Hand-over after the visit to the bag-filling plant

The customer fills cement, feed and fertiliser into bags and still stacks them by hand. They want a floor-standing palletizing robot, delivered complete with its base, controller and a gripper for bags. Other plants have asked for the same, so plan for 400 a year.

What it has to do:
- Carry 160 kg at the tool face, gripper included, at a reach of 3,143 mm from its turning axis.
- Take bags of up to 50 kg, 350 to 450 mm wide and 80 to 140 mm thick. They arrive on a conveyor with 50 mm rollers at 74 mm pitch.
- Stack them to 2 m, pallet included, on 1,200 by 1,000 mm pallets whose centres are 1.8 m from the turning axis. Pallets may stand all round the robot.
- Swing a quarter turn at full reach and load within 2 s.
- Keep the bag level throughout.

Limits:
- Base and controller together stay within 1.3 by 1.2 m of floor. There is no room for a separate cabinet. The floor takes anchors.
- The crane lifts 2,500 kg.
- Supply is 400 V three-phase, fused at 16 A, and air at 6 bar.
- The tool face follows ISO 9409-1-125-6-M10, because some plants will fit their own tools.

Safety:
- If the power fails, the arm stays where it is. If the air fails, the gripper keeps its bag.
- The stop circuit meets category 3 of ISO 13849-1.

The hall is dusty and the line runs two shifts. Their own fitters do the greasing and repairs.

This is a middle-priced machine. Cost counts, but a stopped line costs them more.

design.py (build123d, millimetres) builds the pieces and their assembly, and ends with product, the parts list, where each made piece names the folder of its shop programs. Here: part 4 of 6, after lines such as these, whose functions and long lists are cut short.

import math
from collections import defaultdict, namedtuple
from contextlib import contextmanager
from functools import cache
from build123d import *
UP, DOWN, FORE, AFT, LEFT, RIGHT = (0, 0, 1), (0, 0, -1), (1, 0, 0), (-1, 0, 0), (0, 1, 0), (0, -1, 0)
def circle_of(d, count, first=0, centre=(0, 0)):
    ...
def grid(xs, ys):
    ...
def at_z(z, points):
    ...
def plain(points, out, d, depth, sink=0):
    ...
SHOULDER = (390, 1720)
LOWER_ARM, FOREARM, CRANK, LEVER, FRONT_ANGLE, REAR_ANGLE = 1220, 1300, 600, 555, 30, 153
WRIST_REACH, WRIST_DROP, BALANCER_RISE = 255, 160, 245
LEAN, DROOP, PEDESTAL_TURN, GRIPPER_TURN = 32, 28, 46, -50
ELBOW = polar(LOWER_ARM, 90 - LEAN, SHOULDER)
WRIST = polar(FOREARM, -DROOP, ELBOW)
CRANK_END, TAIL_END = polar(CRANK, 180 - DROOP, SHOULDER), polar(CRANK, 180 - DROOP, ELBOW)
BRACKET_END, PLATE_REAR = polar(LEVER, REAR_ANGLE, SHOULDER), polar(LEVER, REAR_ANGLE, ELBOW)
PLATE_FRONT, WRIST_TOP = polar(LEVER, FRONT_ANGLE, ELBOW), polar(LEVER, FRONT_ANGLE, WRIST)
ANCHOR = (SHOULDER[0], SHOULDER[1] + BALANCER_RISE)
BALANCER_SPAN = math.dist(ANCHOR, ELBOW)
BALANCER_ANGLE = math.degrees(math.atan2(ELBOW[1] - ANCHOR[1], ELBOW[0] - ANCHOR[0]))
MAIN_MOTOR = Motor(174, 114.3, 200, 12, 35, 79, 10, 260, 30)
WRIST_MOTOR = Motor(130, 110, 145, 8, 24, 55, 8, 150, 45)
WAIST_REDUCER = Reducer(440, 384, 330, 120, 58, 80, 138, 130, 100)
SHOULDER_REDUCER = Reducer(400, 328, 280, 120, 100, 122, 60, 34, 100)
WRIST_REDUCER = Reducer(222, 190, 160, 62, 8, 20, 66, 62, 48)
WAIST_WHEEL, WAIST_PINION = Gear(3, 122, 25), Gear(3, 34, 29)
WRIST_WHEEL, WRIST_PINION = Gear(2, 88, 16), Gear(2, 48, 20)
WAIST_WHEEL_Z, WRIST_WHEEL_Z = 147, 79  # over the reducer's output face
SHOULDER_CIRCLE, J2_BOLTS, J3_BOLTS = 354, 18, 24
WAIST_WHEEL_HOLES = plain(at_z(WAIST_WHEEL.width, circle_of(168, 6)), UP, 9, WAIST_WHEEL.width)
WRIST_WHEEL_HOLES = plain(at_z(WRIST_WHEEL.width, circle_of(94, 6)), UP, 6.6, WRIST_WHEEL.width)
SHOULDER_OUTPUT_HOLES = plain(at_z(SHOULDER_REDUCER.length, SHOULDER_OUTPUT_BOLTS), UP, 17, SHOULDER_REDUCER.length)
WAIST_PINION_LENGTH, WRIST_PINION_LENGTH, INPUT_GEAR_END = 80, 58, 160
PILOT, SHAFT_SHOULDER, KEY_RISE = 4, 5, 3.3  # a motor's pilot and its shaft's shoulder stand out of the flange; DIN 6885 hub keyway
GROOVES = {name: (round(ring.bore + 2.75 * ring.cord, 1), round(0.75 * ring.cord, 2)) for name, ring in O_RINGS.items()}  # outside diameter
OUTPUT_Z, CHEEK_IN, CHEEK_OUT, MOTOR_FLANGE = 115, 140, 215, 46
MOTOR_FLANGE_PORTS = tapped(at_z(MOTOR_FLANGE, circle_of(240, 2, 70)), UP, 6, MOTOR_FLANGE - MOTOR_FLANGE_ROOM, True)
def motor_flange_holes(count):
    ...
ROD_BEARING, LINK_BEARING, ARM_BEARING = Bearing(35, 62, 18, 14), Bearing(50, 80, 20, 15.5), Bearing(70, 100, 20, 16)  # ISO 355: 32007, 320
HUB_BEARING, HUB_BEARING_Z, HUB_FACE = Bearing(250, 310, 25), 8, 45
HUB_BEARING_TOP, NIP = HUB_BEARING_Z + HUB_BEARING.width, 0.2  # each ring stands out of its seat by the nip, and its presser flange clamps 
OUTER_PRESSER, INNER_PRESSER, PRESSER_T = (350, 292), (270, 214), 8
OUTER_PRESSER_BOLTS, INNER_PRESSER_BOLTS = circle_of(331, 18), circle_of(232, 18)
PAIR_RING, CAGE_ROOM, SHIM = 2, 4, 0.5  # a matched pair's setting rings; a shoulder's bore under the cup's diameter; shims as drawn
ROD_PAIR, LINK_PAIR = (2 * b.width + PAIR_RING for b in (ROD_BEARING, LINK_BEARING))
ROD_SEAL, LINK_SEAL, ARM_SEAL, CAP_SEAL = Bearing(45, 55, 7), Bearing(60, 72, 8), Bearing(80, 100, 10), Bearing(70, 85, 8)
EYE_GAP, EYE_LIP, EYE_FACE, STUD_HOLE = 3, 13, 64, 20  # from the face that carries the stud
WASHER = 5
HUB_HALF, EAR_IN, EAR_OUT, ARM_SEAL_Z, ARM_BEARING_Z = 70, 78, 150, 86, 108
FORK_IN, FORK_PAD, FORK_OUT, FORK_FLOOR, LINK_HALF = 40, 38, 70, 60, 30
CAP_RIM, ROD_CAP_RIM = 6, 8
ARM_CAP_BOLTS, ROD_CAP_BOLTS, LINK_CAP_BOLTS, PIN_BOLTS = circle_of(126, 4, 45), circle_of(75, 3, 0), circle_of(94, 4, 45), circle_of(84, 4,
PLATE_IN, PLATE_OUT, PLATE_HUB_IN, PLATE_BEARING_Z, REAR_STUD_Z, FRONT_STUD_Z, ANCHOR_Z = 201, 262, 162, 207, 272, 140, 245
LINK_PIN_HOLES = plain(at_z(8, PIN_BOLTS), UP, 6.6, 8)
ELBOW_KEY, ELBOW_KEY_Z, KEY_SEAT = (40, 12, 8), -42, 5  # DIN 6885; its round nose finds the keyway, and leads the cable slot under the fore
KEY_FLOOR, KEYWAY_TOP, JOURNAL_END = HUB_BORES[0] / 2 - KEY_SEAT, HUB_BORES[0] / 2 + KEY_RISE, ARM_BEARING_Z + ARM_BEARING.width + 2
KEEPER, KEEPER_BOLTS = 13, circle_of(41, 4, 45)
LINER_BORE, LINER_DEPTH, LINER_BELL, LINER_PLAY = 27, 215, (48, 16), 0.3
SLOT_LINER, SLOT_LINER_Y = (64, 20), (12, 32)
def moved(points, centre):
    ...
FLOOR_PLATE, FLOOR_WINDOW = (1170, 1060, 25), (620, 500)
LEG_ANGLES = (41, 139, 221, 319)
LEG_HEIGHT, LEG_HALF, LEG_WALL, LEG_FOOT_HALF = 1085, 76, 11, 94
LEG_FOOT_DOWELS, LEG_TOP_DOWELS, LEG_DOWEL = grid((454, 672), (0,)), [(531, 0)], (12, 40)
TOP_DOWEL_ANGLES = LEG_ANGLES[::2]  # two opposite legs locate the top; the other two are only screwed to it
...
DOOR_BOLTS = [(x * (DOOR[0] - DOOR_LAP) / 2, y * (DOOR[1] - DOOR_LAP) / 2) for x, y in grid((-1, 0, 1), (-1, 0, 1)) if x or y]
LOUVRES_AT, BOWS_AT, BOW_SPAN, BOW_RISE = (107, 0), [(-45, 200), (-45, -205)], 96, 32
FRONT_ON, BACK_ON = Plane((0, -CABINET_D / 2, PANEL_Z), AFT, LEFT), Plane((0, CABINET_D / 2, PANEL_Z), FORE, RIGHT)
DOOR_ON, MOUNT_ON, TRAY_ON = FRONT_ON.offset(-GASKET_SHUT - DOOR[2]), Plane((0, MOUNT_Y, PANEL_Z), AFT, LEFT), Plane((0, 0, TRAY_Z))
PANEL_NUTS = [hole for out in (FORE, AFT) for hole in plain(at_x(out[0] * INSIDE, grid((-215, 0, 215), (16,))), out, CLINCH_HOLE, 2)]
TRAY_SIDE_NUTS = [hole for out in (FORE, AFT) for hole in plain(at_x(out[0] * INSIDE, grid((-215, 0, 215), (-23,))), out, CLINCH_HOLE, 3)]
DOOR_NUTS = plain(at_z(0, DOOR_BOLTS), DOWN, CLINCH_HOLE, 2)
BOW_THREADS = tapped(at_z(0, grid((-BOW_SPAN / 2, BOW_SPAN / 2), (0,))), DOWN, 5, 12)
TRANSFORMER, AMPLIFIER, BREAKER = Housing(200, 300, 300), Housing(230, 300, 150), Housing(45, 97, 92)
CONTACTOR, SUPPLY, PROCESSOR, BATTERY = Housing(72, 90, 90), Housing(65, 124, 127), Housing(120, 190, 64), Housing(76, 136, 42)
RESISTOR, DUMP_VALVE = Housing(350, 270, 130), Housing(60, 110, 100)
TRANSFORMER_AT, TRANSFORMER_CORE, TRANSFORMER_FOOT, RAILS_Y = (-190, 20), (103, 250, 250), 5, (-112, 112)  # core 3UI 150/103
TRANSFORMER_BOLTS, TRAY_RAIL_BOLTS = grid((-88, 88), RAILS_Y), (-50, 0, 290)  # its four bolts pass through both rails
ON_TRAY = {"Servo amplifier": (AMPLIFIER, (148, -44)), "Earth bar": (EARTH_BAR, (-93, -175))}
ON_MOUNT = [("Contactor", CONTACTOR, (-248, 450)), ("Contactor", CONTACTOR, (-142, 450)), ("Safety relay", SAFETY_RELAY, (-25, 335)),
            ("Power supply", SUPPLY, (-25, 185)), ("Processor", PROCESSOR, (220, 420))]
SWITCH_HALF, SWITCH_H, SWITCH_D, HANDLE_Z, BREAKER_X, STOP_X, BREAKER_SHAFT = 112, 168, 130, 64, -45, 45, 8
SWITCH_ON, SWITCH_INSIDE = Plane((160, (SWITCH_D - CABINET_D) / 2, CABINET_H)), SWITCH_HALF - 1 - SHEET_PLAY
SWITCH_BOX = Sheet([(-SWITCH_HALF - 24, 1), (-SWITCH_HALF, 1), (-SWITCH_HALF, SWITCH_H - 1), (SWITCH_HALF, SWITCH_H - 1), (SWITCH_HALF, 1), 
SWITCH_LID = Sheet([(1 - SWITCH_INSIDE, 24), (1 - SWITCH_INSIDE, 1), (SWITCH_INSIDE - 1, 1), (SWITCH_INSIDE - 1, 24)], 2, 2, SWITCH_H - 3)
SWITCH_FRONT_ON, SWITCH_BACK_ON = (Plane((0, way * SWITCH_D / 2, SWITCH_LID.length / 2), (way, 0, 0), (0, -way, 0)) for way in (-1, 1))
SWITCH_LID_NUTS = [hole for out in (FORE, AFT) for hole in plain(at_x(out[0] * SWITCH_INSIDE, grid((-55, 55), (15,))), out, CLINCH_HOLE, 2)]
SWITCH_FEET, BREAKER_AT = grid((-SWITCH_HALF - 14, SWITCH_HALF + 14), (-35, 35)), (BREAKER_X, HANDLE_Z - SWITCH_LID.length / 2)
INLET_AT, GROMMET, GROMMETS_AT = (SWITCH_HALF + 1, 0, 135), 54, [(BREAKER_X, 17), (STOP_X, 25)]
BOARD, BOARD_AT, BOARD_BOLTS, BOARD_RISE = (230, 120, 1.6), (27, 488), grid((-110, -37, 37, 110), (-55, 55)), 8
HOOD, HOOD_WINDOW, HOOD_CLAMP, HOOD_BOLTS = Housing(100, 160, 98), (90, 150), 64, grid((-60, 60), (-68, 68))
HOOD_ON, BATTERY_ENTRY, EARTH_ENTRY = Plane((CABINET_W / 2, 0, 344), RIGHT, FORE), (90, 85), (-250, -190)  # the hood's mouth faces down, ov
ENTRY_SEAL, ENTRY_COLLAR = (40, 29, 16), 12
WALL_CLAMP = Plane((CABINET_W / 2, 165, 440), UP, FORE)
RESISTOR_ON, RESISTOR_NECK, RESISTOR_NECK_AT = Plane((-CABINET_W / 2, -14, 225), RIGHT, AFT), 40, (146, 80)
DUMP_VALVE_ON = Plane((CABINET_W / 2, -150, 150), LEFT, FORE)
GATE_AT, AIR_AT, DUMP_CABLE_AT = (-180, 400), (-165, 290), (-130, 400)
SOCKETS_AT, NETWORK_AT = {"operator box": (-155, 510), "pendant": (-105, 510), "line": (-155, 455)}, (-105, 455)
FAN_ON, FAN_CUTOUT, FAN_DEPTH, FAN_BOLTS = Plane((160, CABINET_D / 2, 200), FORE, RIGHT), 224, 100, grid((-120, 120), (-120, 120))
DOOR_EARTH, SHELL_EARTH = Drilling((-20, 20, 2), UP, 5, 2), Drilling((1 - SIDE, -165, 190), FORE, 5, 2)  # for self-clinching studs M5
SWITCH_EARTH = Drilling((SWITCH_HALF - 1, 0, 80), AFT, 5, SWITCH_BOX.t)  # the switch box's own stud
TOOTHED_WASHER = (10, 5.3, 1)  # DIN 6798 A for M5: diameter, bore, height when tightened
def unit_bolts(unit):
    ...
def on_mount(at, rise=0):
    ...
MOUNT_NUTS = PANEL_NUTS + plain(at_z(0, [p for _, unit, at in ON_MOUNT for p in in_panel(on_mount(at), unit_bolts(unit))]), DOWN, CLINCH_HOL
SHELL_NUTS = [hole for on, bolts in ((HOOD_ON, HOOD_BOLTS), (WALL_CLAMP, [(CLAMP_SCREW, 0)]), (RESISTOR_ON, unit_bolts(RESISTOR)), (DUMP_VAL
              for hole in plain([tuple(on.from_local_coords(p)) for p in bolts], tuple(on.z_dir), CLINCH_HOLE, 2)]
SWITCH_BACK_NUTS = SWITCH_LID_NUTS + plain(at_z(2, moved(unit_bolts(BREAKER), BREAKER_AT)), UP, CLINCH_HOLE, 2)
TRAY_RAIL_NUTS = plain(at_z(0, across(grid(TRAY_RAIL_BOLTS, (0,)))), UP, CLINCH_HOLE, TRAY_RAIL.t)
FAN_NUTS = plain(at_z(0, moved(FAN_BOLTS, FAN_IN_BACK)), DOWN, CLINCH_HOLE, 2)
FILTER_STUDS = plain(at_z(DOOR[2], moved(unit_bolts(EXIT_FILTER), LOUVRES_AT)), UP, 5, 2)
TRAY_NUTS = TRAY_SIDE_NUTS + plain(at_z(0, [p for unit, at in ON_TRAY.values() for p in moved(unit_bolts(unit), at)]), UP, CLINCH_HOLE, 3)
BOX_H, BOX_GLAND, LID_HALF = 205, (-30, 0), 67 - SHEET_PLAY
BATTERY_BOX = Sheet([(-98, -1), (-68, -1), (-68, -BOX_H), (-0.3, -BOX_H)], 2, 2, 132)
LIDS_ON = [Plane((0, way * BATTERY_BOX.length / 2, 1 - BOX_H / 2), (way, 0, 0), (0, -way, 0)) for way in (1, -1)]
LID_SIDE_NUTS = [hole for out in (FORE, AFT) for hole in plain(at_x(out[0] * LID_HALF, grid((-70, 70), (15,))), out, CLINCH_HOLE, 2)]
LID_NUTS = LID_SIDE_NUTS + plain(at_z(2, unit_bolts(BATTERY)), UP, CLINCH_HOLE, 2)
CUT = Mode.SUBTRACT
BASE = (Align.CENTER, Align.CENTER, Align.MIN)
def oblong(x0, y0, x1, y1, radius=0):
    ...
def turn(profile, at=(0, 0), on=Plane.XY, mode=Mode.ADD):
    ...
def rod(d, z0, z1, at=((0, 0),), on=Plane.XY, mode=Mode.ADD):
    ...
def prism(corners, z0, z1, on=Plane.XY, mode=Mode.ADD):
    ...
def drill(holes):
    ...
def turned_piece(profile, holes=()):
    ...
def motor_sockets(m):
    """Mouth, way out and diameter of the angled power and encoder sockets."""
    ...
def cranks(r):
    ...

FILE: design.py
def make_flange_housing():
    with BuildPart() as housing:
        prism([(-72, 0, 12), (0, -35, 30), (72, 0, 12), (0, 35, 30)], 0, 11)
        rod(60, 0, 25)
        turn([(0, 0), (36, 0), (36, 6), (42, 6), (42, 22), (36, 22), (36, 25), (0, 25)], mode=CUT)
        rod(12, 0, 11, FLANGE_BEARING_BOLTS, mode=CUT)
    return housing.part


def make_bearing_insert():
    return turned_piece([(20, 2), (30, 2), (30, 6.05), (41.94, 6.05), (41.94, 21.95), (30, 21.95), (30, 33), (20, 33)], INSERT_SET)


def make_clevis_foot():
    with BuildPart() as foot:
        prism(oblong(-32, -CLEVIS_HALF, 32, CLEVIS_HALF, 3), -CLEVIS_BASE, 0)
        prism([(-14, 0), (-14, -CYLINDER_DROP - 14, 13), (14, -CYLINDER_DROP - 14, 13), (14, 0)], -CLEVIS_HALF, CLEVIS_HALF, Plane.XZ)
        prism(oblong(-15, -8.2, 15, 8.2), -70, -20, mode=CUT)
        rod(12, -CLEVIS_HALF, CLEVIS_HALF, [(0, -CYLINDER_DROP)], Plane.XZ, CUT)
        rod(9, -CLEVIS_BASE, 0, CLEVIS_BOLTS, mode=CUT)
    return foot.part


def make_jaw_cylinder():
    """From its rear pivot, along z."""
    with BuildPart() as barrel:
        turn([(0, 30), (68, 30, 3), (68, 235, 3), (20.06, 235), (20.06, 150 + CYLINDER_STROKE), (63, 150 + CYLINDER_STROKE), (63, 120), (0, 120)])
        prism([(-12, 31), (-12, -12, 11), (12, -12, 11), (12, 31)], -8, 8, Plane.XZ)
        rod(12.06, -8, 8, on=Plane.XZ, mode=CUT)
        rod(13, -CYLINDER_PORT, -32, [(0, z) for z in CYLINDER_PORTS], Plane.XZ)
        prism(oblong(-4, -39, 4, -32), 122, 148)  # reed switch
        rod(28, 28, 58, [(0, CYLINDER_PORTS[0])], Plane.YZ)  # end lock: a sprung pin holds the shut jaw until air opens it
    return barrel.part


def make_jaw_piston():
    with BuildPart() as piston:
        turn([(0, 120), (62.9, 120), (62.9, 150), (20, 150), (20, CYLINDER_SPAN - 60), (22, CYLINDER_SPAN - 60), (22, CYLINDER_SPAN - 24), (14, CYLINDER_SPAN - 14), (0, CYLINDER_SPAN - 14)])
        rod(38, -8, 8, [(0, CYLINDER_SPAN)], Plane.XZ)
        rod(16, -8, 8, [(0, CYLINDER_SPAN)], Plane.XZ, CUT)
    return piston.part


def make_press_cylinder():
    """From the deck's underside."""
    end = PRESS_Z - DECK_UNDER + 30
    with BuildPart() as body:
        prism(oblong(-108, -20, 108, 20, 3), -8, 0)
        prism(oblong(-56, -20, 56, 20, 3), end, -8)
        rod(6.6, -8, 0, PRESS_FEET, mode=CUT)
        rod(16.06, end, -20, [(-39, 0), (39, 0)], mode=CUT)
        turn([(0, end), (16.06, end), (16.06, end + 30), (32, end + 30), (32, end + 50 + PRESS_STROKE), (0, end + 50 + PRESS_STROKE)], mode=CUT)
        rod(13, -PRESS_PORT, -55, [(0, z) for z in PRESS_PORTS], Plane.YZ)
    return body.part


def make_press_ram():
    with BuildPart() as ram:
        prism(oblong(-55, -20, 55, 20, 3), 0, 12)
        rod(16, 12, 220, [(-39, 0), (39, 0)])
        turn([(0, 12), (16, 12), (16, 60 + PRESS_STROKE), (31.9, 60 + PRESS_STROKE), (31.9, 80 + PRESS_STROKE), (0, 80 + PRESS_STROKE)])
        drill(RAM_THREADS)
    return ram.part


def make_valve_block():
    w, d, h = VALVE_SIZE
    with BuildPart() as block:
        prism(oblong(-w / 2, -d / 2 - 17, w / 2, d / 2 + 17, 3), 0, 8)
        prism(oblong(-w / 2, -d / 2, w / 2, d / 2), 8, 28)
        with Locations((0, 0, 28)), GridLocations(0, 30, 1, 4):
            Box(w, 26, h - 28, align=BASE)
        rod(13, -18, 0, VALVE_PORTS)
        rod(6.6, 0, 8, VALVE_BOLTS, mode=CUT)
    return block.part


# ---- Places of all copies, in the order in which they are fitted
PLACES, BODIES, JOINS, ORDER = defaultdict(list), defaultdict(list), [], [[]]
FLIP = Rot(180, 0, 0)


def side_view(at, angle=0):
    return Pos(at[0], 0, at[1]) * Rot(90, 0, 0) * Rot(0, 0, angle)


def point(frame, p=(0, 0, 0)):
    return [round(v, 4) for v in (frame * Pos(*p)).position]


def way(frame, direction=UP):
    return [round(b - a, 7) for a, b in zip(frame.position, (frame * Pos(*direction)).position)]


def lift(z):
    return Pos(0, 0, z)


PEDESTAL = Rot(0, 0, PEDESTAL_TURN)
STOP_FRAME = PEDESTAL * side_view((STOP_RADIUS, TOP_Z + STOP_PAD + STOP_AXIS), 90)
CONTROLLER = PEDESTAL * lift(FLOOR_PLATE[2]) * Rot(0, 0, 90)
SWITCH_FRAME = CONTROLLER * SWITCH_ON.location
BATTERY_FRAME = PEDESTAL * Pos(*BATTERY_AT, TOP_Z) * Rot(0, 0, -90)
TURRET, WRIST_FRAME = lift(TURRET_Z), Pos(WRIST[0], 0, WRIST[1])
ARM_FRAME, CRANK_FRAME, FOREARM_FRAME = side_view(SHOULDER, 90 - LEAN), side_view(SHOULDER, 180 - DROOP), side_view(ELBOW, -DROOP)
DRIVE_ROD_FRAME, PLATE_FRAME = side_view(CRANK_END, 90 - LEAN), side_view(ELBOW)
REAR_ROD_FRAME = side_view(BRACKET_END, 90 - LEAN) * lift(-REAR_STUD_Z - ROD_STUD_Z)
FRONT_ROD_FRAME = side_view(PLATE_FRONT, -DROOP) * lift(-FRONT_STUD_Z - ROD_STUD_Z)
CAN = side_view(ELBOW, BALANCER_ANGLE + 180) * lift(BALANCER_Z) * Rot(0, 90, 0)
GRIPPER = WRIST_FRAME * Pos(*J4_AT, -WRIST_DROP) * Rot(0, 0, GRIPPER_TURN)
JAWS = {"near": GRIPPER, "far": GRIPPER * Rot(0, 0, 180)}
CYLINDER = Pos(CYLINDER_REAR[0], CYLINDER_Y, CYLINDER_REAR[1]) * Rot(0, math.degrees(math.atan2(CYLINDER_FRONT[0] - CYLINDER_REAR[0], CYLINDER_FRONT[1] - CYLINDER_REAR[1])), 0)
VALVE = GRIPPER * Pos(*VALVE_AT, DECK_TOP)
MOTOR_Z = OUTPUT_Z + SHOULDER_REDUCER.flange_to + MOTOR_FLANGE
MOTORS = {"J1": TURRET * Pos(*WAIST_MOTOR_AT, WAIST_PAD) * Rot(0, 0, WAIST_MOTOR_TURN + 90), "J2": side_view(SHOULDER, -90) * FLIP * lift(MOTOR_Z),
          "J3": side_view(SHOULDER, -90) * lift(MOTOR_Z), "J4": WRIST_FRAME * Pos(*WRIST_MOTOR_AT)}


def put(name, body, place):
    PLACES[name].append(place)
    BODIES[body].append(f"{name}-{len(PLACES[name])}")
    return BODIES[body][-1]


def step(copies, direction=None, travel=0):
    ORDER[-1].append({"put": copies, **({"from": direction, "travel": travel} if travel and ORDER[-1] else {})})


def fit(name, body, place, travel=0, direction=UP, on=None, by="press"):
    """One copy, which comes from that side of its own frame."""
    copy = put(name, body, place)
    step([copy], way(place, direction), travel)
    JOINS.extend([[copy, on, by]] if on else [])
    return copy


@contextmanager
def group(name, direction=None, travel=0, path=None):
    ORDER.append([])
    yield
    steps = ORDER.pop()
    first = not any("put" in s for s in ORDER[-1])
    ORDER[-1].append({"group": name, "steps": steps})
    step([f"@{name}"], direction, 0 if first else travel)
    ORDER[-1][-1].update({"path": path} if path else {})


def over(frame, hole, grip=0):
    return frame * Plane(hole.at, z_dir=hole.out).location * lift(grip)


def screws(d, length, body, frame, holes, grip=0, then=()):
    """Cap screws whose heads stand "grip" over those holes. On the arm they are of class 12.9, with thread locker. then: their further way out, in the frame."""
    for out in dict.fromkeys(hole.out for hole in holes):
        step([put(f"Screw M{d}x{length}", body, over(frame, hole, grip)) for hole in holes if hole.out == out], way(frame, out), length + 2)
        if then:
            moves = [Vector(out) * (length + 2), *map(Vector, then)]
            ORDER[-1][-1] = {"put": ORDER[-1][-1]["put"], "path": [[round(v * move.length, 2) for v in way(frame, tuple(move.normalized()))] for move in moves]}


def screwed(name, body, place, bolts, grip, d=6, length=16, travel=30):
    copy = fit(name, body, place, travel)
    screws(d, length, body, place, plain(at_z(grip, bolts), UP, d, 0))
    return copy


def screws_on_washers(name, thickness, d, length, body, frame, holes, grip=0):
    for out in dict.fromkeys(hole.out for hole in holes):
        row = [hole for hole in holes if hole.out == out]
        step([put(name, body, over(frame, hole, grip)) for hole in row], way(frame, out), 10)
        screws(d, length, body, frame, row, grip + thickness)


def o_ring(name, body, face):
    """Laid into its groove in that face, from the face's +z."""
    fit(f"{name} O-ring", body, face * lift(-GROOVES[name][1] / 2), 10)


def plugs(body, frame, holes, on):
    for hole in holes:
        fit("Sealing plug", body, over(frame, hole, -0.5), 15, on=on)


def bearing(name, place, direction, housing, body, shaft, shaft_body, travel=70):
    """Pressed on its shaft, and into its housing if one is named; else the outer ring is a slip fit."""
    cup, cone = put(f"{name} cup", body, place), put(f"{name} cone", shaft_body, place)
    JOINS.extend([copy, seat, "press"] for copy, seat in ((cup, housing), (cone, shaft)) if seat)
    step([cup, cone], direction, travel)


def bearing_pair(name, size, floor, housing, body, shaft, shaft_body):
    """A matched pair of tapered roller bearings, back to back. Its two ground rings set the play, and the inner one carries the clamping force past the rollers."""
    middle = floor * lift(size.width)
    bearing(name, middle * FLIP, way(floor), housing, body, shaft, shaft_body)
    step([put(f"{name} cup ring", body, middle), put(f"{name} cone ring", shaft_body, middle)], way(floor), 70)
    bearing(name, middle * lift(PAIR_RING), way(floor), housing, body, shaft, shaft_body)


def fill_eye(face, eye, body, stud, stud_body):
    """Seal and bearings of an eye; face is that of the piece which carries the stud."""
    fit("Rod seal", body, face * lift(EYE_LIP - ROD_SEAL.width), 70, on=eye)
    bearing_pair("Rod bearing", ROD_BEARING, face * lift(EYE_LIP), eye, body, stud, stud_body)


def close_eye(face, cap, body, stud_body, length=100):
    screwed("Stud washer", stud_body, face * lift(EYE_LIP + ROD_PAIR), [(0, 0)], WASHER, 12, length)
    screwed(cap, body, face * lift(EYE_FACE), ROD_CAP_BOLTS, ROD_CAP_RIM, 4, 16)


def reducer(name, r, case, case_body, carrier, carrier_body, case_name=None):
    """All parts of one reducer but its input gear."""
    k = r.length / 120
    return [put(f"{case_name or name} reducer case", case_body, case), put(f"{name} reducer seal", case_body, case * lift(15 * k)),
            put(f"{name} reducer carrier", carrier_body, carrier),
            *(put(f"{name} main bearing", carrier_body, carrier * lift(z)) for z in (28 * k, 96 * k + 0.05)),
            put(f"{name} cycloid disc A", carrier_body, carrier * lift(52 * k)), put(f"{name} cycloid disc B", carrier_body, carrier * lift(74 * k)),
            *(put(f"{name} eccentric shaft", carrier_body, carrier * Pos(*at)) for at in cranks(r))]


def motor(axis, size, m, body, key_turn=0, pinion=None, length=0):
    place, rotor_body = MOTORS[axis], f"{axis} rotor"
    shaft = place * Rot(0, 0, key_turn)
    parts = [*(put(f"{size} motor {part}", body, place) for part in ("case", "stator", "brake")), put(f"{size} motor rotor", rotor_body, shaft),
             *(put(f"{size} {part}", body, place * lift(m.body)) for part in ("encoder", "encoder cap"))]
    o_ring(f"{size} motor", body, place)
    with group(f"{axis} motor", way(place), 140):
        step(parts)
        if pinion:
            fit(pinion, rotor_body, shaft * lift(-SHAFT_SHOULDER - length), 100, DOWN)
            screwed("Pinion washer", rotor_body, shaft * lift(-SHAFT_SHOULDER - length) * FLIP, [(0, 0)], WASHER, 8, 30)
        else:  # the reducer's own input gear, on the key and a draw screw
            fit("Shoulder input gear", rotor_body, shaft, 100, DOWN)
            screws(8, 100, rotor_body, shaft, plain([(0, 0, -INPUT_GEAR_END)], DOWN, 8, 0))
    screws(m.bolt, 35 if m == MAIN_MOTOR else 30, body, place, plain(at_z(1.5 * m.bolt, circle_of(m.circle, 4, 45)), UP, m.bolt, 0))


def grease_ports(body, frame, ports, then=()):
    fit("Grease nipple", body, over(frame, ports[0]), 15)
    screws(6, 12, body, frame, ports[1:], then=then)


def nipples(body, frame, holes):
    for hole in holes:
        if hole.kind == "tap":
            fit("Grease nipple", body, over(frame, hole), 15)


def buffers(name, body, frame, holes):
    for hole in holes:
        screwed(name, body, over(frame, hole), [(0, 0)], BUFFER_BASE, 10, 16, 20)


def clamp(size, body, frame, plane, screw=16):
    return screwed(f"{size} clamp", body, frame * plane.location, [(CLAMP_SCREW, 0)], 4, length=screw)


def gland(name, nut, place, wall=2):
    fit(name, "pedestal", place, 60)
    fit(nut, "pedestal", place * lift(-wall) * FLIP, 50)


def clinched(name, place, holes):
    """A sheet with its nuts, which are pressed in from behind."""
    sheet = fit(name, "pedestal", place)
    for hole in holes:
        fit("Clinch nut", "pedestal", over(place, hole, -hole.depth) * FLIP, 5, on=sheet)
    return sheet


def clinch_stud(sheet, frame, hole):
    fit("Clinch stud", "pedestal", over(frame, hole, -hole.depth), 15, DOWN, sheet)


def earth_stud(sheet, frame, hole, washer="Earth washer"):
    clinch_stud(sheet, frame, hole)
    fit(washer, "pedestal", over(frame, hole), 15)
    fit("Stud nut", "pedestal", over(frame, hole, 1), 15)


def earthing_screws(frame, holes, grip):
    """Each toothed washer cuts through the outer sheet's powder coat, and its screw joins that sheet to the one that holds the clinch nut"""
    screws_on_washers("Toothed washer", TOOTHED_WASHER[2], 5, 8, "pedestal", frame, holes, grip)


def build_pedestal():
    top, legs = PEDESTAL * lift(TOP_Z), [PEDESTAL * Rot(0, 0, a) * side_view((0, FLOOR_PLATE[2])) for a in LEG_ANGLES]
    pins = ("Leg dowel", "Leg diamond pin")
    with group("pedestal"):
        floor = fit("Floor plate", "pedestal", PEDESTAL)
        for angle in LEG_ANGLES:
            for name, at in zip(pins, LEG_FOOT_DOWELS):
                fit(name, "pedestal", PEDESTAL * Rot(0, 0, angle) * Pos(*at, FLOOR_PLATE[2] - LEG_DOWEL[1] / 2), 30, on=floor)
        for angle, place in zip(LEG_ANGLES, legs):
            leg = fit("Leg", "pedestal", place, 50, LEFT)
            screws(16, 45, "pedestal", place, LEG_FOOT_HOLES, then=[(0, 0, 200), (0, LEG_HEIGHT, 0)])
            if angle in TOP_DOWEL_ANGLES:
                fit(pins[TOP_DOWEL_ANGLES.index(angle)], "pedestal", top * Rot(0, 0, angle) * Pos(*LEG_TOP_DOWELS[0], -LEG_DOWEL[1] / 2), 30, on=leg)
        fit("Pedestal top", "pedestal", top, 50)
        screws(16, 70, "pedestal", top, TOP_LEG_HOLES)
    pad, tube = top * Pos(STOP_RADIUS, 0, STOP_PAD), STOP_HALF - CRUSH_TUBE[2]
    lugs = [pad * Rot(0, 0, a) * Pos(0, STOP_HALF) for a in (0, 180)]
    with group("J1 stop", UP, 50):
        bar = fit("Stop bar", "pedestal", STOP_FRAME)
        fit("Stop rider", "stop rider", STOP_FRAME * lift(-RIDER[1] / 2), 370)
        for side in (STOP_FRAME, STOP_FRAME * FLIP):
            fit("Ring buffer", "pedestal", side * lift(tube - WASHER - STOP_BUFFER[1]), 220, on=bar)
            fit("Thrust washer", "pedestal", side * lift(tube - WASHER), 220)
            fit("Crush tube", "pedestal", side * lift(tube), 220)
        for place in lugs:
            fit("Stop lug", "pedestal", place, 40, LEFT)
    for place in lugs:
        screws(16, 100, "pedestal", place, STOP_LUG_HOLES[:2])


def build_waist():
    top, output = PEDESTAL * lift(TOP_Z), lift(WAIST_Z)
    wheel = output * Rot(0, 0, WAIST_MOTOR_ANGLE)
    with group("waist", UP, 100):
        turret = fit("Turret", "turret", TURRET)
        fit("Stop dog", "turret", TURRET * Pos(*DOG_AT, -5), 80, DOWN, turret)
        screws(12, 40, "turret", TURRET, DOG_SCREW)
        fit("J1 tube seal", "turret", TURRET * lift(TURRET_CROWN) * FLIP, 30, DOWN, turret)
        o_ring("J1 case", "turret", TURRET * FLIP)
        with group("J1 reducer", DOWN, 160):
            step([*reducer("J1", WAIST_REDUCER, output, "turret", PEDESTAL * output, "pedestal"), put("J1 input gear", "J1 gear", wheel)])
            o_ring("J1 output", "pedestal", output * FLIP)
            fit("J1 centre gear", "J1 gear", wheel * lift(WAIST_WHEEL_Z), 30)
            screws(8, 35, "J1 gear", wheel * lift(WAIST_WHEEL_Z), WAIST_WHEEL_HOLES)
            bearing("J1 gear bearing", TURRET * lift(TURRET_CEILING), UP, None, "turret", "J1 centre gear-1", "J1 gear")
        screws(12, 40, "turret", TURRET, TURRET_CASE_HOLES, WAIST_REDUCER.flange_to - WAIST_REDUCER.flange_from)
    screws(16, 70, "pedestal", top, TOP_REDUCER_HOLES)
    o_ring("J1 tube", "pedestal", top * lift(TOP_UNDER) * FLIP)
    fit("J1 cable tube", "pedestal", top * lift(TOP_UNDER), 340, DOWN)
    screws(6, 20, "pedestal", top * lift(TOP_UNDER), WAIST_TUBE_HOLES)
    grease_ports("turret", TURRET, TURRET_PORTS, [(0, 0, 130), (550, 0, 0)])
    screws(8, 12, "pedestal", top, TOP_GREASE_DRAIN[:1])
    motor("J1", "Main", MAIN_MOTOR, "turret", WAIST_MOTOR_ANGLE + 90 - WAIST_MOTOR_TURN + 180 / WAIST_PINION.teeth, "J1 pinion", WAIST_PINION_LENGTH)
    buffers("Nose buffer", "turret", TURRET, TURRET_BUFFER_HOLES)
    screwed("Waist clamp", "turret", TURRET * lift(TURRET_CROWN), WAIST_CLAMP_BOLTS, 4, length=12)
    for plane in CHEEK_CLAMPS:
        clamp("Cheek", "turret", TURRET, plane)
    clamp("High", "turret", TURRET, POST_CLAMP)
    screwed("Arm coupler", "turret", TURRET * COUPLER_ON.location, COUPLER_BOLTS, 4)
    screwed("Cable fence", "turret", TURRET * FENCE_ON.location, FENCE_BOLTS, 2)


def build_crank():
    with group("crank", way(CRANK_FRAME), 60):
        plugs("crank", CRANK_FRAME, CRANK_FIXTURE[:2], fit("Crank", "crank", CRANK_FRAME))
        fit("Outer presser", "lower arm", ARM_FRAME * lift(HUB_BEARING_TOP), 70, DOWN)
        bearing("Hub bearing", CRANK_FRAME * lift(HUB_BEARING_Z), LEFT, None, "lower arm", "Crank-1", "crank")
        screwed("Inner presser", "crank", CRANK_FRAME * lift(HUB_BEARING_Z) * FLIP, INNER_PRESSER_BOLTS, PRESSER_T, 6, 20)
        screws(10, 12, "crank", CRANK_FRAME, CRANK_DRAIN[:1])
        with group("drive rod", way(CRANK_FRAME, FORE), 200):
            link = fit("Drive rod", "drive rod", DRIVE_ROD_FRAME)
            for k, body in enumerate(("crank", "forearm")):
                eye = DRIVE_ROD_FRAME * Pos(k * LOWER_ARM, 0) * FLIP
                fit("Link seal", "drive rod", eye * lift(-LINK_PAIR / 2 - LINK_SEAL.width), 70, on=link)
                bearing_pair("Link bearing", LINK_BEARING, eye * lift(-LINK_PAIR / 2), link, "drive rod", f"Link pin-{k + 1}", body)
                retainer = screwed("Bearing retainer", "drive rod", eye * lift(LINK_HALF), LINK_CAP_BOLTS, 4, 4, 12)
                fit("Link seal", "drive rod", eye * lift(LINK_HALF + 2) * FLIP, 30, DOWN, retainer)
                fit("Link bush", body, eye * FLIP * lift(LINK_PAIR / 2), 30)
        link_pivot(CRANK_FRAME * Pos(CRANK, 0), "crank")


def build_shoulder():
    with group("lower arm and crank", way(ARM_FRAME, FORE), 500):
        plugs("lower arm", ARM_FRAME, LOWER_ARM_FIXTURE[:2], fit("Lower arm", "lower arm", ARM_FRAME))
        buffers("Buffer", "lower arm", ARM_FRAME, FRONT_BUFFER_HOLES + BACK_STOP_HOLE)
        buffers("Tall buffer", "lower arm", ARM_FRAME, BACK_BUFFER_HOLES)
        nipples("lower arm", ARM_FRAME, ELBOW_NIPPLES)
        screws(10, 12, "lower arm", ARM_FRAME, LOWER_ARM_DRAIN[:1])
        build_crank()
        screws(6, 20, "lower arm", ARM_FRAME, LOWER_ARM_PRESSER_HOLES, NIP + PRESSER_T)
    for axis, body, link, count in (("J2", "lower arm", ARM_FRAME * FLIP, J2_BOLTS), ("J3", "crank", CRANK_FRAME, J3_BOLTS)):
        case = side_view(SHOULDER) * (FLIP if axis == "J2" else Pos()) * lift(OUTPUT_Z)
        flange = case * lift(SHOULDER_REDUCER.flange_to)
        if axis == "J3":
            fit("Case shim", "turret", side_view(SHOULDER) * lift(CHEEK_OUT - SHIM), 30)
        with group(f"{axis} reducer", way(case), 200):
            step(reducer("Shoulder", SHOULDER_REDUCER, case, "turret", link * lift(OUTPUT_Z), body, axis))
            o_ring("Shoulder output", body, case * FLIP)
        screws(16, 150, body, link * lift(OUTPUT_Z), SHOULDER_OUTPUT_HOLES)
        with group(f"{axis} flange", way(flange), 80):
            fit(f"{axis} motor flange", "turret", flange)
            o_ring("Shoulder case", "turret", flange * FLIP)
        screws(12, 70, "turret", flange, motor_flange_holes(count))
        grease_ports("turret", flange, MOTOR_FLANGE_PORTS)
        motor(axis, "Main", MAIN_MOTOR, "turret")

def arm_pivot(frame, fork, body, shaft, cap):
    """Seal, bearing, shim and cap in each ear of a fork on the forearm; the shaft's collar is the right side's spacer.
    Both bearings are pressed on before either cap is fitted, so that the press bears on the shaft's other end."""
    sides = (frame, frame * FLIP)
    for side in sides:
        fit("Arm seal", body, side * lift(ARM_SEAL_Z), 260, on=fork)
        if side is not frame:
            fit("Bearing spacer", "forearm", side * lift(HUB_HALF), 260)
        bearing("Arm bearing", side * lift(ARM_BEARING_Z + ARM_BEARING.width) * FLIP, way(side), fork, body, shaft, "forearm", 230)
    for side in sides:
        fit("Cap shim", body, side * lift(EAR_OUT), 200)
        cover = screwed(cap, body, side * lift(EAR_OUT + SHIM), ARM_CAP_BOLTS, CAP_RIM, travel=200)
        if cap == "Elbow cap":
            fit("Cap seal", body, side * lift(EAR_OUT + SHIM + CAP_RIM) * FLIP, 200, DOWN, cover)


def link_pivot(fork, body):
    """The anvil backs the fork's far ear. The pin's force reaches it through cones, cone ring and bush, past the rollers."""
    face = fork * FLIP * lift(FORK_OUT)
    fit("Pin shim", body, face, 10)
    fit("Link pin", body, face * lift(SHIM), 130)
    screws(6, 20, body, face * lift(SHIM), LINK_PIN_HOLES)


def build_arms():
    fit("Forearm", "forearm", FOREARM_FRAME, 300, LEFT)
    with group("elbow shaft", way(FOREARM_FRAME), 450):
        shaft = fit("Elbow shaft", "forearm", FOREARM_FRAME, on="Forearm-1")
        fit("Elbow key", "forearm", FOREARM_FRAME * Plane((KEY_FLOOR, 0, ELBOW_KEY_Z), UP, FORE).location, 10)
        fit("Slot liner", "forearm", FOREARM_FRAME * Plane.ZX.offset(SLOT_LINER_Y[0]).location, 30, on=shaft, by="glue")
    arm_pivot(ARM_FRAME * Pos(LOWER_ARM, 0), "Lower arm-1", "lower arm", shaft, "Elbow cap")
    link_pivot(FOREARM_FRAME * Pos(-CRANK, 0), "forearm")
    clamp("High", "forearm", FOREARM_FRAME, FOREARM_CLAMP)


def build_wrist():
    axis = WRIST_FRAME * Pos(*J4_AT)
    output = axis * lift(WRIST_OUTPUT_Z)
    wheel = output * Rot(0, 0, -90)
    with group("wrist", FORE, 250):
        housing = fit("Wrist housing", "wrist", WRIST_FRAME)
        fit("J4 tube seal", "wrist", axis * lift(-4) * FLIP, 30, DOWN, housing)
        o_ring("J4 case", "wrist", axis * lift(WRIST_SEAT_Z) * FLIP)
        with group("J4 reducer", DOWN, 130):
            step([*reducer("J4", WRIST_REDUCER, output, "wrist", GRIPPER * lift(TOOL_FLANGE), "gripper"), put("J4 input gear", "J4 gear", wheel)])
            o_ring("J4 output", "gripper", output * FLIP)
            fit("J4 centre gear", "J4 gear", wheel * lift(WRIST_WHEEL_Z), 30)
            screws(6, 25, "J4 gear", wheel * lift(WRIST_WHEEL_Z), WRIST_WHEEL_HOLES)
            bearing("J4 gear bearing", axis * lift(WRIST_CEILING), UP, None, "wrist", "J4 centre gear-1", "J4 gear")
        screws(8, 30, "wrist", WRIST_FRAME, WRIST_CASE_HOLES, WRIST_REDUCER.flange_to - WRIST_REDUCER.flange_from)
        with group("tool flange", DOWN, 180):
            fit("J4 cable tube", "gripper", GRIPPER, 30, on=fit("Tool flange", "gripper", GRIPPER))
        screws(8, 25, "gripper", GRIPPER, TOOL_FLANGE_BOLTS)
        grease_ports("wrist", WRIST_FRAME, WRIST_PORTS)
        screws(6, 8, "gripper", GRIPPER, TOOL_FLANGE_DRAIN[1:2])
        nipples("wrist", WRIST_FRAME, WRIST_NIPPLES)
        union = WRIST_FRAME * UNION_ON.location
        step([put("Union stator", "wrist", union), put("Union rotor", "gripper", union * Rot(0, 0, GRIPPER_TURN))], UP, 80)
        JOINS.append(["Union rotor-1", "J4 cable tube-1", "press"])
        fit("Torque pin", "wrist", union * Pos(*UNION_PIN, 16), 30)
        motor("J4", "Wrist", WRIST_MOTOR, "wrist", 90 + 180 / WRIST_PINION.teeth, "J4 pinion", WRIST_PINION_LENGTH)
        clamp("High", "wrist", WRIST_FRAME, WRIST_CLAMP)
    shaft = fit("Wrist shaft", "forearm", side_view(WRIST), 320, UP, "Forearm-1")
    arm_pivot(side_view(WRIST), housing, "wrist", shaft, "Wrist cap")


def build_levelling():
    hub = PLATE_FRAME * FLIP
    stud_face = lift(ROD_STUD_Z) * FLIP
    at_wrist, at_front = FRONT_ROD_FRAME * Pos(FOREARM, 0) * stud_face, side_view(PLATE_FRONT) * FLIP * lift(PLATE_IN - EYE_GAP)
    at_bracket, at_rear = REAR_ROD_FRAME * stud_face, REAR_ROD_FRAME * Pos(LOWER_ARM, 0) * stud_face
    stud = fit("Pivot stud", "wrist", at_wrist, 30)
    with group("front rod", LEFT, 150):
        fill_eye(at_wrist, fit("Front rod", "front rod", FRONT_ROD_FRAME), "front rod", stud, "wrist")
        stud = fit("Pivot stud", "front rod", at_front, 30)
    close_eye(at_wrist, "Rod cap", "front rod", "wrist")
    with group("elbow plate", LEFT, 150):
        plate = fit("Elbow plate", "elbow plate", PLATE_FRAME)
        fill_eye(at_front, plate, "elbow plate", stud, "front rod")
        fit("Link seal", "elbow plate", hub * lift(PLATE_HUB_IN + 2), 30, DOWN, plate)
        bearing_pair("Link bearing", LINK_BEARING, hub * lift(PLATE_BEARING_Z), plate, "elbow plate", "Elbow shaft-1", "forearm")
        cover = screwed("Hub ring", "elbow plate", hub * lift(PLATE_OUT), LINK_CAP_BOLTS, CAP_RIM, 4, 12)
        fit("Link seal", "elbow plate", hub * lift(PLATE_OUT) * FLIP, 30, DOWN, cover)
        nipples("elbow plate", PLATE_FRAME, PLATE_NIPPLE)
        clamp("High", "elbow plate", PLATE_FRAME, PLATE_CLAMP)
    screwed("Keeper ring", "forearm", FOREARM_FRAME * FLIP * lift(PLATE_BEARING_Z + LINK_PAIR), KEEPER_BOLTS, KEEPER, 4, 20)
    fit("Shaft liner", "forearm", FOREARM_FRAME * FLIP * lift(PLATE_BEARING_Z + LINK_PAIR + KEEPER), LINER_DEPTH + 10, on="Elbow shaft-1", by="glue")
    close_eye(at_front, "Plate cap", "elbow plate", "front rod")
    studs = fit("Pivot stud", "turret", at_bracket, 30), fit("Pivot stud", "elbow plate", at_rear, 30)
    with group("rear rod", LEFT, 100):
        link = fit("Rear rod", "rear rod", REAR_ROD_FRAME)
        fill_eye(at_bracket, link, "rear rod", studs[0], "turret")
        fill_eye(at_rear, link, "rear rod", studs[1], "elbow plate")
        for plane in SADDLES_ON:
            screwed("Rod saddle", "rear rod", REAR_ROD_FRAME * plane.location, SADDLE_BOLTS[:1], ROD_SADDLE.t, 6, 12)
        for plane in ROD_CLAMPS:
            clamp("Low", "rear rod", REAR_ROD_FRAME, plane)
    close_eye(at_bracket, "Rod cap", "rear rod", "turret")
    close_eye(at_rear, "Plate cap", "rear rod", "elbow plate")


def build_balancer():
    top, anchor = side_view(ELBOW, BALANCER_ANGLE + 180) * lift(ANCHOR_Z), side_view(ANCHOR, BALANCER_ANGLE) * lift(ANCHOR_Z)
    lid, stud = CAN * lift(CAN_END - CAN_LID), fit("Pivot stud", "turret", anchor, 30)
    with group("balancer", RIGHT, 250):  # jacked out to the span of its pins
        with group("can"):
            head = fit("Can head", "can", CAN * lift(CAN_TOP))
            eye = fit("Top eye", "can", top * lift(EYE_GAP), 30, AFT)
            screws(20, 60, "can", CAN, plain([(0, 0, CAN_TOP + CAN_HEAD + 4)], UP, 20, 0))
            fit("Can tube", "can", CAN * lift(CAN_TOP + CAN_HEAD), 60, on=head, by="weld")  # MAG seams all round
        with group("spring pack", way(CAN), 800):  # a press shuts the lid against the springs, on a mandrel in the rod's thread
            fit("Balancer rod", "balancer rod", CAN * lift(PISTON_Z + PISTON))
            fit("Spring plate", "balancer rod", CAN * lift(PISTON_Z), 30, DOWN)
            screws(20, 50, "balancer rod", CAN, plain([(0, 0, PISTON_Z)], DOWN, 20, 0))
            ORDER[-1].append({"put": [put("Guide strip", "balancer rod", CAN * lift(PISTON_Z + STRIP_GROOVE[1]))], "in_place": "wound"})
            fit("Spring guide", "balancer rod", CAN * lift(PISTON_Z + SPRING_SEAT), 750)
            for name, (z, _) in SPRING_PLACES.items():
                fit(name, "can", CAN * lift(z), 750)
            with group("can lid", way(CAN), 200):
                cover = fit("Can lid", "can", lid)
                fit("Rod bush", "can", lid * lift(ROD_BUSH_Z), 70, DOWN, cover)
                fit("Rod wiper", "can", lid * lift(CAN_LID - ROD_WIPER.width), 20, on=cover)
                nipples("can", lid, CAN_PORTS)
        screws(6, 35, "can", lid, CAN_LID_HOLES)
        fit("Rod stud", "balancer rod", CAN * lift(BALANCER_SPAN - ANCHOR_EYE + ROD_STUD_IN_EYE), 40)
        foot = fit("Anchor eye", "balancer rod", anchor * lift(EYE_GAP), 40, AFT)
        fill_eye(anchor, foot, "balancer rod", stud, "turret")
        fill_eye(top, eye, "can", "Elbow shaft-1", "forearm")
    close_eye(top, "Rod cap", "can", "forearm", 30)
    close_eye(anchor, "Rod cap", "balancer rod", "turret")
    screws(16, 20, "can", CAN * lift(CAN_TOP), JACK_HOLES)  # the jacking screws are backed out, and their threads plugged


def build_jaw(name, frame):
    jaw = f"{name} jaw"
    pivot, bar = frame * side_view((JAW_X, JAW_Z)), frame * Pos(JAW_X + JAW_FOOT[0], 0, JAW_Z + JAW_FOOT[1])
    with group(jaw, way(frame, FORE), 350):
        fit("Tine bar", jaw, bar)
        step([put("Jaw arm", jaw, pivot * lift(y)) for y in JAW_ARM_Y], UP, 30)
        screws(8, 35, jaw, bar, TINE_BAR_BOLTS)
        for k, y in enumerate(TINE_YS):
            with group(f"{name} tine {k + 1}", DOWN, 50):
                fit("Tine", jaw, bar * Pos(0, y, TINE_TOP))
                fit("Tine nut", jaw, bar * Pos(0, y, -TINE_BAR[2]) * FLIP, 60, DOWN)
        step([put("Tine nut", jaw, bar * Pos(0, y)) for y in TINE_YS], UP, 20)
        fit("Jaw shaft", jaw, pivot, 620)
        step([put("Set screw", jaw, over(pivot * lift(y), JAW_ARM_SET[0], -0.01)) for y in JAW_ARM_Y], UP, 15)
    fit("Push rod", jaw, pivot * Pos(*JAW_PUSH), 560)
    for end in (pivot * Pos(*JAW_PUSH), pivot * Pos(*JAW_PUSH) * FLIP):
        screwed("Wide washer", jaw, end * lift(PUSH_ROD_HALF), [(0, 0)], 2, 8, 16)
    for side, out in ((1, UP), (-1, DOWN)):
        plate = pivot * lift(side * (SLIDE_Y + SLIDE_T / 2))
        fit("Slide plate", "gripper", plate, 60, out)
        screws_on_washers("Wide washer", 2, 8, 25, "gripper", plate, plain([(x, SLIDE_RISE, side * SLIDE_T / 2) for x in SLIDE_BOLTS], out, 8, 0))
        seat = plate * (Pos() if side > 0 else FLIP) * lift(SLIDE_T / 2)
        step([put("Flange housing", "gripper", seat), put("Bearing insert", jaw, seat)], way(seat), 50)
        fit("Insert screw", jaw, over(seat, INSERT_SET[0], 0.99), 10)
        screws(10, 22, "gripper", seat, plain(at_z(11, FLANGE_BEARING_BOLTS), UP, 10, 0))


def build_fork_gripper():
    under, ram = GRIPPER * lift(DECK_UNDER), GRIPPER * lift(PRESS_Z)
    fit("Gripper deck", "gripper", under * Rot(0, 0, 90))
    for frame in JAWS.values():
        fit("Gripper rail", "gripper", frame * Pos(0, RAIL_Y, DECK_UNDER - RAIL[1] / 2), 30, DOWN)
        screws(8, 20, "gripper", frame, plain(at_z(DECK_TOP, grid(RAIL_BOLTS, (RAIL_Y,))), UP, 8, 0))
        foot = frame * Pos(CYLINDER_X, CYLINDER_Y, DECK_UNDER)
        fit("Clevis foot", "gripper", foot, 30, DOWN)
        screws(8, 16, "gripper", foot, plain(at_z(-CLEVIS_BASE, CLEVIS_BOLTS), DOWN, 8, 0))
        for y in (-POST_Y, POST_Y):
            fit("Guide post", "gripper", frame * side_view((POST_X, DECK_UNDER)) * lift(-y), 30, RIGHT)
            for x in POST_BOLTS:
                screwed("Wide washer", "gripper", frame * Pos(POST_X + x, y, DECK_TOP), [(0, 0)], 2, 8, 25, 10)
    screwed("Valve block", "gripper", VALVE, VALVE_BOLTS, 8)
    clamp("Tool", "gripper", GRIPPER, Plane((TOOL_CLAMP_X, 0, DECK_TOP), AFT, UP), 10)
    for k, (name, frame) in enumerate(JAWS.items()):
        step([put("Jaw cylinder", f"{name} barrel", frame * CYLINDER), put("Jaw piston", f"{name} piston", frame * CYLINDER)], DOWN, 100)
        pivot = PLACES["Clevis foot"][k] * side_view((0, -CYLINDER_DROP))
        fit("Clevis screw", "gripper", pivot * lift(CLEVIS_HALF), 48)
        fit("Clevis nut", "gripper", pivot * FLIP * lift(CLEVIS_HALF), 20)
        guide = frame * Pos(GUIDE_X, 0, DECK_UNDER - GUIDE_DROP) * Rot(0, 90, 0)
        fit("Side guide", "gripper", guide, 30, FORE)
        step([put("Guide screw", "gripper", guide * Pos(*at) * FLIP) for at in GUIDE_BOLTS], way(guide, DOWN), 14)
    step([put("Press cylinder", "gripper", under), put("Press ram", "hold-down", ram)], DOWN, 50)
    screws(6, 16, "gripper", under, plain(at_z(-8, PRESS_FEET), DOWN, 6, 0))
    fit("Hold-down plate", "hold-down", ram, 30, DOWN)
    screws(6, 14, "hold-down", ram, RAM_THREADS, PRESS_PLATE.t)
    for name, frame in JAWS.items():
        build_jaw(name, frame)


def build_gripper():
    spreader = GRIPPER * lift(DECK_TOP)
    with group("adapter", DOWN, 50):
        fit("Tool dowel", "gripper", GRIPPER * Pos(*TOOL_DOWEL, -12), 20, on=fit("Gripper adapter", "gripper", GRIPPER))
    with group("spreader", DOWN, 50):
        plate = fit("Deck spreader", "gripper", spreader)
        for name, at in zip(("Tool dowel", "Tool diamond pin"), SPREADER_DOWELS):
            fit(name, "gripper", spreader * Pos(*at, TOOL_PIN[1] - DECK_T) * Rot(0, 0, 90) * FLIP, 20, on=plate)
    step([put("Deck washer", "gripper", spreader * Pos(*at) * FLIP) for at in TOOL_BOLTS], DOWN, 10)
    screws(10, 80, "gripper", spreader, plain(at_z(-2, TOOL_BOLTS), DOWN, 10, 0))
    with group("gripper", DOWN, 100):
        build_fork_gripper()
    for at in grid(SPREADER_BOLTS, (-RAIL_Y, RAIL_Y)):
        screwed("Deck washer", "gripper", spreader * Pos(*at, SPREADER[2]), [(0, 0)], 2, 10, 50, 10)
    for hole in plain(at_z(SPREADER[2], SPREADER_DECK_BOLTS), UP, 8, 0):
        screws(8, 30, "gripper", spreader, [hole], then=[(0, 0, 15), (0, 2 * hole.at[1], 0)])


def build_controller():
    board, body = CONTROLLER * on_mount(BOARD_AT, BOARD_RISE).location, "pedestal"

    def panel_screws(plane, threads):
        earthing_screws(CONTROLLER * plane.location, threads, CABINET.t + SHEET_PLAY)

    def on_wall(at):
        return CONTROLLER * Plane((CABINET_W / 2, *at), z_dir=FORE).location

    with group("controller", way(CONTROLLER, FORE), 900):
        earth_stud(clinched("Cabinet shell", CONTROLLER, SHELL_NUTS), CONTROLLER, SHELL_EARTH)
        hood = screwed("Cable entry", body, CONTROLLER * HOOD_ON.location, HOOD_BOLTS, 4, 5, 10)
        fit("Entry seal", body, PLACES["Cable entry"][0] * Plane((0, HOOD.depth / 2 + ENTRY_COLLAR - ENTRY_SEAL[2], HOOD_CLAMP), z_dir=LEFT).location, 30, on=hood)
        screwed("Wall clamp", body, CONTROLLER * WALL_CLAMP.location, [(CLAMP_SCREW, 0)], 4, 5, 10)
        screwed("Dump valve", body, CONTROLLER * DUMP_VALVE_ON.location, unit_bolts(DUMP_VALVE), 4, 5, 10)
        for at in GROMMETS_AT:
            fit("Roof grommet", body, SWITCH_FRAME * Pos(*at), 20, on="Cabinet shell-1")
        with group("switch box", UP, 30):
            earth_stud(fit("Switch box", body, SWITCH_FRAME), SWITCH_FRAME, SWITCH_EARTH)
        screws(5, 8, body, SWITCH_FRAME, plain(at_z(SWITCH_BOX.t, SWITCH_FEET), UP, 5, 0))
        back = SWITCH_FRAME * SWITCH_BACK_ON.location
        with group("breaker", way(back, DOWN), 160):
            clinched("Switch back", back, SWITCH_BACK_NUTS)
            screwed("Breaker", body, back * Pos(*BREAKER_AT, SWITCH_LID.t), unit_bolts(BREAKER), 4, 5, 10)
        earthing_screws(back, SWITCH_LID_NUTS, SWITCH_BOX.t + SHEET_PLAY)
        gland("Small gland", "Small gland nut", CONTROLLER * Pos(*BATTERY_ENTRY, CABINET_H))
        gland("Mains gland", "Mains gland nut", SWITCH_FRAME * Plane(INLET_AT, z_dir=FORE).location)
        gland("Gate gland", "Gate gland nut", on_wall(GATE_AT))
        gland("Air inlet", "Air inlet nut", on_wall(AIR_AT))
        gland("Network socket", "Network socket nut", on_wall(NETWORK_AT))
        for at in SOCKETS_AT.values():
            gland("Signal socket", "Signal socket nut", on_wall(at))
        with group("tray", way(CONTROLLER, RIGHT), 500):
            tray = CONTROLLER * TRAY_ON.location
            clinched("Cabinet tray", tray, TRAY_NUTS)
            gland("Small gland", "Small gland nut", tray * Pos(*EARTH_ENTRY), TRAY.t)
            for k, y in enumerate(RAILS_Y, 1):
                rail = tray * Pos(0, TRANSFORMER_AT[1] + y, -TRAY.t) * Rot(0, 0, 90)
                with group(f"tray rail {k}", DOWN, 50):
                    clinched("Tray rail", rail, TRAY_RAIL_NUTS)
                screws(5, 10, body, rail, TRAY_RAIL_NUTS, TRAY.t)
            screwed("Transformer", body, tray * Pos(*TRANSFORMER_AT), TRANSFORMER_BOLTS, TRANSFORMER_FOOT, 8, 20)
            for at in moved(TRANSFORMER_BOLTS, TRANSFORMER_AT):
                fit("Transformer nut", body, tray * Pos(*at, -TRAY.t - TRAY_RAIL.t) * FLIP, 20)
            for name, (unit, at) in ON_TRAY.items():
                screwed(name, body, tray * Pos(*at), unit_bolts(unit), 4, 5, 10)
        panel_screws(TRAY_ON, TRAY_SIDE_NUTS)
        with group("mounting panel", way(CONTROLLER, LEFT), 200):
            panel = clinched("Mounting panel", CONTROLLER * MOUNT_ON.location, MOUNT_NUTS)
            for at in BOARD_BOLTS:
                fit("Standoff", body, board * Pos(*at, -10), 15, DOWN, panel)
            screwed("Stop board", body, board, BOARD_BOLTS, BOARD[2], 3, 8)
            for name, unit, at in ON_MOUNT:
                screwed(name, body, CONTROLLER * on_mount(at).location, unit_bolts(unit), 4, 5, 10)
        panel_screws(MOUNT_ON, PANEL_NUTS)
        with group("back", way(CONTROLLER, LEFT), 100):
            clinched("Cabinet back", CONTROLLER * BACK_ON.location, PANEL_NUTS + FAN_NUTS)
            fit("Fan", body, CONTROLLER * FAN_ON.location, 100, DOWN)
            screws(5, 10, body, CONTROLLER * BACK_ON.location, FAN_NUTS, 4)
        panel_screws(BACK_ON, PANEL_NUTS)
        with group("front", way(CONTROLLER, RIGHT), 70):
            clinched("Cabinet front", CONTROLLER * FRONT_ON.location, PANEL_NUTS + DOOR_NUTS)
        panel_screws(FRONT_ON, PANEL_NUTS)
        screwed("Braking resistor", body, CONTROLLER * RESISTOR_ON.location, unit_bolts(RESISTOR), 4, 5, 10)
    for hole in FLOOR_CABINET_HOLES:
        screws(8, 20, body, PEDESTAL, [hole], CABINET.t)
    fit("Earth washer", body, over(PEDESTAL, FLOOR_EARTH), 15)
    fit("Earth screw", body, over(PEDESTAL, FLOOR_EARTH, 1), 15)
    step([put("Battery box half", body, BATTERY_FRAME * Rot(0, 0, a)) for a in (0, 180)], way(BATTERY_FRAME, RIGHT), 400)
    screws(6, 16, body, PEDESTAL * lift(TOP_Z), TOP_BATTERY_HOLES, BATTERY_BOX.t)
    gland("Small gland", "Small gland nut", BATTERY_FRAME * Pos(*BOX_GLAND, -BOX_H - 1) * FLIP)
    gland("Small gland", "Small gland nut", on_wall(DUMP_CABLE_AT))
    lid = BATTERY_FRAME * LIDS_ON[0].location
    with group("batteries", way(lid, DOWN), 70):
        clinched("Battery lid", lid, LID_NUTS)
        screwed("Battery holder", body, lid * lift(2), unit_bolts(BATTERY), 4, 5, 10)
    screws(5, 8, body, lid, LID_SIDE_NUTS, BATTERY_BOX.t + SHEET_PLAY)

def close_covers():
    door, lid = CONTROLLER * DOOR_ON.location, BATTERY_FRAME * LIDS_ON[1].location
    screwed("Post guard", "turret", TURRET * POST_GUARD_ON.location, POST_GUARD_BOLTS, 2, travel=110)
    screwed("Elbow guard", "elbow plate", PLATE_FRAME * ELBOW_GUARD_ON.location, ELBOW_GUARD_BOLTS, 2, travel=110)
    with group("battery lid", way(lid, DOWN), 40):
        clinched("Battery lid", lid, LID_SIDE_NUTS)
    screws(5, 8, "pedestal", lid, LID_SIDE_NUTS, BATTERY_BOX.t + SHEET_PLAY)
    front = SWITCH_FRAME * SWITCH_FRONT_ON.location
    with group("switch front", way(front, DOWN), 70):
        clinched("Switch front", front, SWITCH_LID_NUTS)
        for name, x in (("Breaker handle", BREAKER_X), ("Stop button", STOP_X)):
            gland(name, f"{name} nut", front * Pos(-x, BREAKER_AT[1]) * FLIP)
    earthing_screws(front, SWITCH_LID_NUTS, SWITCH_BOX.t + SHEET_PLAY)
    with group("door", way(door, DOWN), 350):
        sheet = fit("Cabinet door", "pedestal", door)
        earth_stud(sheet, door, DOOR_EARTH, "Earth tab")
        for hole in FILTER_STUDS:
            clinch_stud(sheet, door, hole)
        step([put(name, "pedestal", door * Pos(*LOUVRES_AT, DOOR[2])) for name in ("Filter frame", "Filter mat")], way(door), 30)
        step([put("Stud nut", "pedestal", over(door, hole, 4)) for hole in FILTER_STUDS], way(door), 15)
        fit("Door gasket", "pedestal", door * lift(DOOR[2]), 30, on=sheet, by="glue")
        for at in BOWS_AT:
            fit("Bow handle", "pedestal", door * Pos(*at) * FLIP, 20)
            screws(5, 10, "pedestal", door * Pos(*at) * FLIP, BOW_THREADS, DOOR[2])
    step([put("Door screw", "pedestal", door * Pos(*at) * FLIP) for at in DOOR_BOLTS], way(door, DOWN), 14)


# ---- Wiring
# Rails: 400 V three-phase 11 A, mains through breaker to transformer. 200 V three-phase 22 A, transformer through both contactors to the amplifier.
#   24 V 12.5 A of the supply's 20, to the stop board, its 0 V earthed; plug-in fuses there for brakes (6.3 A), amplifier logic (2 A, never switched), processor and pendant (3 A),
#   the processor's outputs with the gripper's valves (5 A), stop circuit with contactor coils and dump valve (1.5 A) and fan (1.5 A). 6 V battery, to the encoders. Air at 6 bar.
# The breaker is set to the transformer's rated current. The thermostats of transformer and braking resistor trip the amplifier, and the processor then drops both contactors.
# The motors give 1.1 N m an ampere. J1, J2, J3: amplifier axes 1 to 3 (28, 36 and 36 A at rated torque, 97 A peak), single leads of 10 mm2 with a 1.5 mm2 brake pair.
#   J4: axis 4 (9.5 A, 24 A peak), 1.5 mm2. Each encoder: its own screened 6 x 0.25 mm2.
#   The screens of encoder and tool cables are clamped all round in metal plug shells, and their drain wires have pins of their own. Amplifier and processor earth both.
# Valves and reed switches: valve terminal, on the processor's tool cable. Without air, the cylinders' end locks keep the jaws shut.
# Stop, category 3: each channel runs from its own test output of the safety relay through the stop buttons of cabinet, pendant and operator box (outside the fence),
#   and by the box's mode key through the gate's switch or the pendant's enabling switch. If either opens, RUN drops and the amplifier ramps the axes down;
#   0.7 s later both contactors cut the 200 V and, by their fourth poles, the brakes' 24 V, and the dump valve vents the gripper.
#   Only a press of reset, through both mirror contacts and the valve's spool switches, latches the relay again.
# Pendant, operator box, conveyor signals and network plug into the right wall.
def end(copy, by, frame, at, out, row=FORE, **more):
    return {"on": copy, "by": by, "at": point(frame, at), "out": way(frame, out), "row": way(frame, row), **more}


def hold(copy, frame, at=(0, 0, 0), along=UP):
    return {**({"by": copy} if copy else {}), "at": point(frame, at), "along": way(frame, along)}


def clamped(size, number):
    return hold(f"{size} clamp-{number}", PLACES[f"{size} clamp"][number - 1], (0, 0, HIGH_CLAMP if size == "High" else LOW_CLAMP), FORE)


def led(frame, *points):
    return [point(frame, p) for p in points]


def cores(prefix, rows):
    return [[f"{prefix} {net}" if net != "PE" else net, str(k), str(k), colour, amps] for k, (net, colour, amps) in enumerate(rows, 1)]


AMPLIFIER_TOP = TRAY_Z + AMPLIFIER.height


def on_amplifier(by, x, y, **more):
    return end("Servo amplifier-1", by, CONTROLLER, (x, y, AMPLIFIER_TOP), UP, **more)


def on_front(copy, unit, by, x, z, **more):
    return end(copy, by, CONTROLLER, (x, MOUNT_Y - unit.height, z), RIGHT, **more)


SCREEN = ("screen", "grey", 0)  # its drain wire
ENCODER_CORES = [("5V", "red 0.5 mm2", 0.3), ("0V", "blue 0.5 mm2", 0.3), ("data +", "green", 0.02), ("data -", "yellow", 0.02), ("6V", "pink", 0.01), ("6V return", "grey", 0.01), SCREEN]
TOOL_CORES = [("24V", "brown", 0.5), ("data A", "white", 0.05), ("0V", "blue", 0.5), ("data B", "black", 0.05), SCREEN]
RATED_AMPS, COUPLER_PLUGS = {"J1": 28, "J2": 36, "J3": 36, "J4": 9.5}, {"J4 motor": "M17 6", "J4 encoder": "M17 8", "tool io": "M12 5", "tool air": "fitting"}


def motor_cores(axis):
    amps = RATED_AMPS[axis]
    return cores(axis, [("U", "brown", amps), ("V", "black", amps), ("W", "grey", amps), ("PE", "green-yellow", 0), ("brake +", "red", 1.2), ("brake -", "blue", 1.2)])


def motor_wires(axis):
    return [[net, f"{axis} motor out.{a}", f"{axis} motor.{b}", f"{1.5 if axis == 'J4' or 'brake' in net else 10} mm2 {colour} PTFE", amps] for net, a, b, colour, amps in motor_cores(axis)]


def line(name, kind, d, rows=None):
    """A cable or hose from the end "name out" to the end "name"."""
    return {"kind": kind, "d": d, "from": f"{name} out", "to": name, **({"cores": rows} if rows else {})}


def encoder_line(axis):
    return line(f"{axis} encoder", "6x0.25 screened robot cable", 6.1, cores(axis, ENCODER_CORES))


def tool_lines():
    return [line("tool io", "4x0.34 screened robot cable", 5.4, cores("tool", TOOL_CORES)), line("tool air", "PU hose 8x6", 8)]


def on_coupler(name, side):
    return end("Arm coupler-1", COUPLER_PLUGS[name], PLACES["Arm coupler"][0], (side * COUPLER_HALF, *COUPLER_PORTS[name]), (side, 0, 0), LEFT)


def motor_ends(axis, case, m, plug):
    return {f"{axis} {name}": end(case, by, MOTORS[axis], at, out) for name, by, (at, out, _) in zip(("motor", "encoder"), (plug, "M17 8"), motor_sockets(m))}
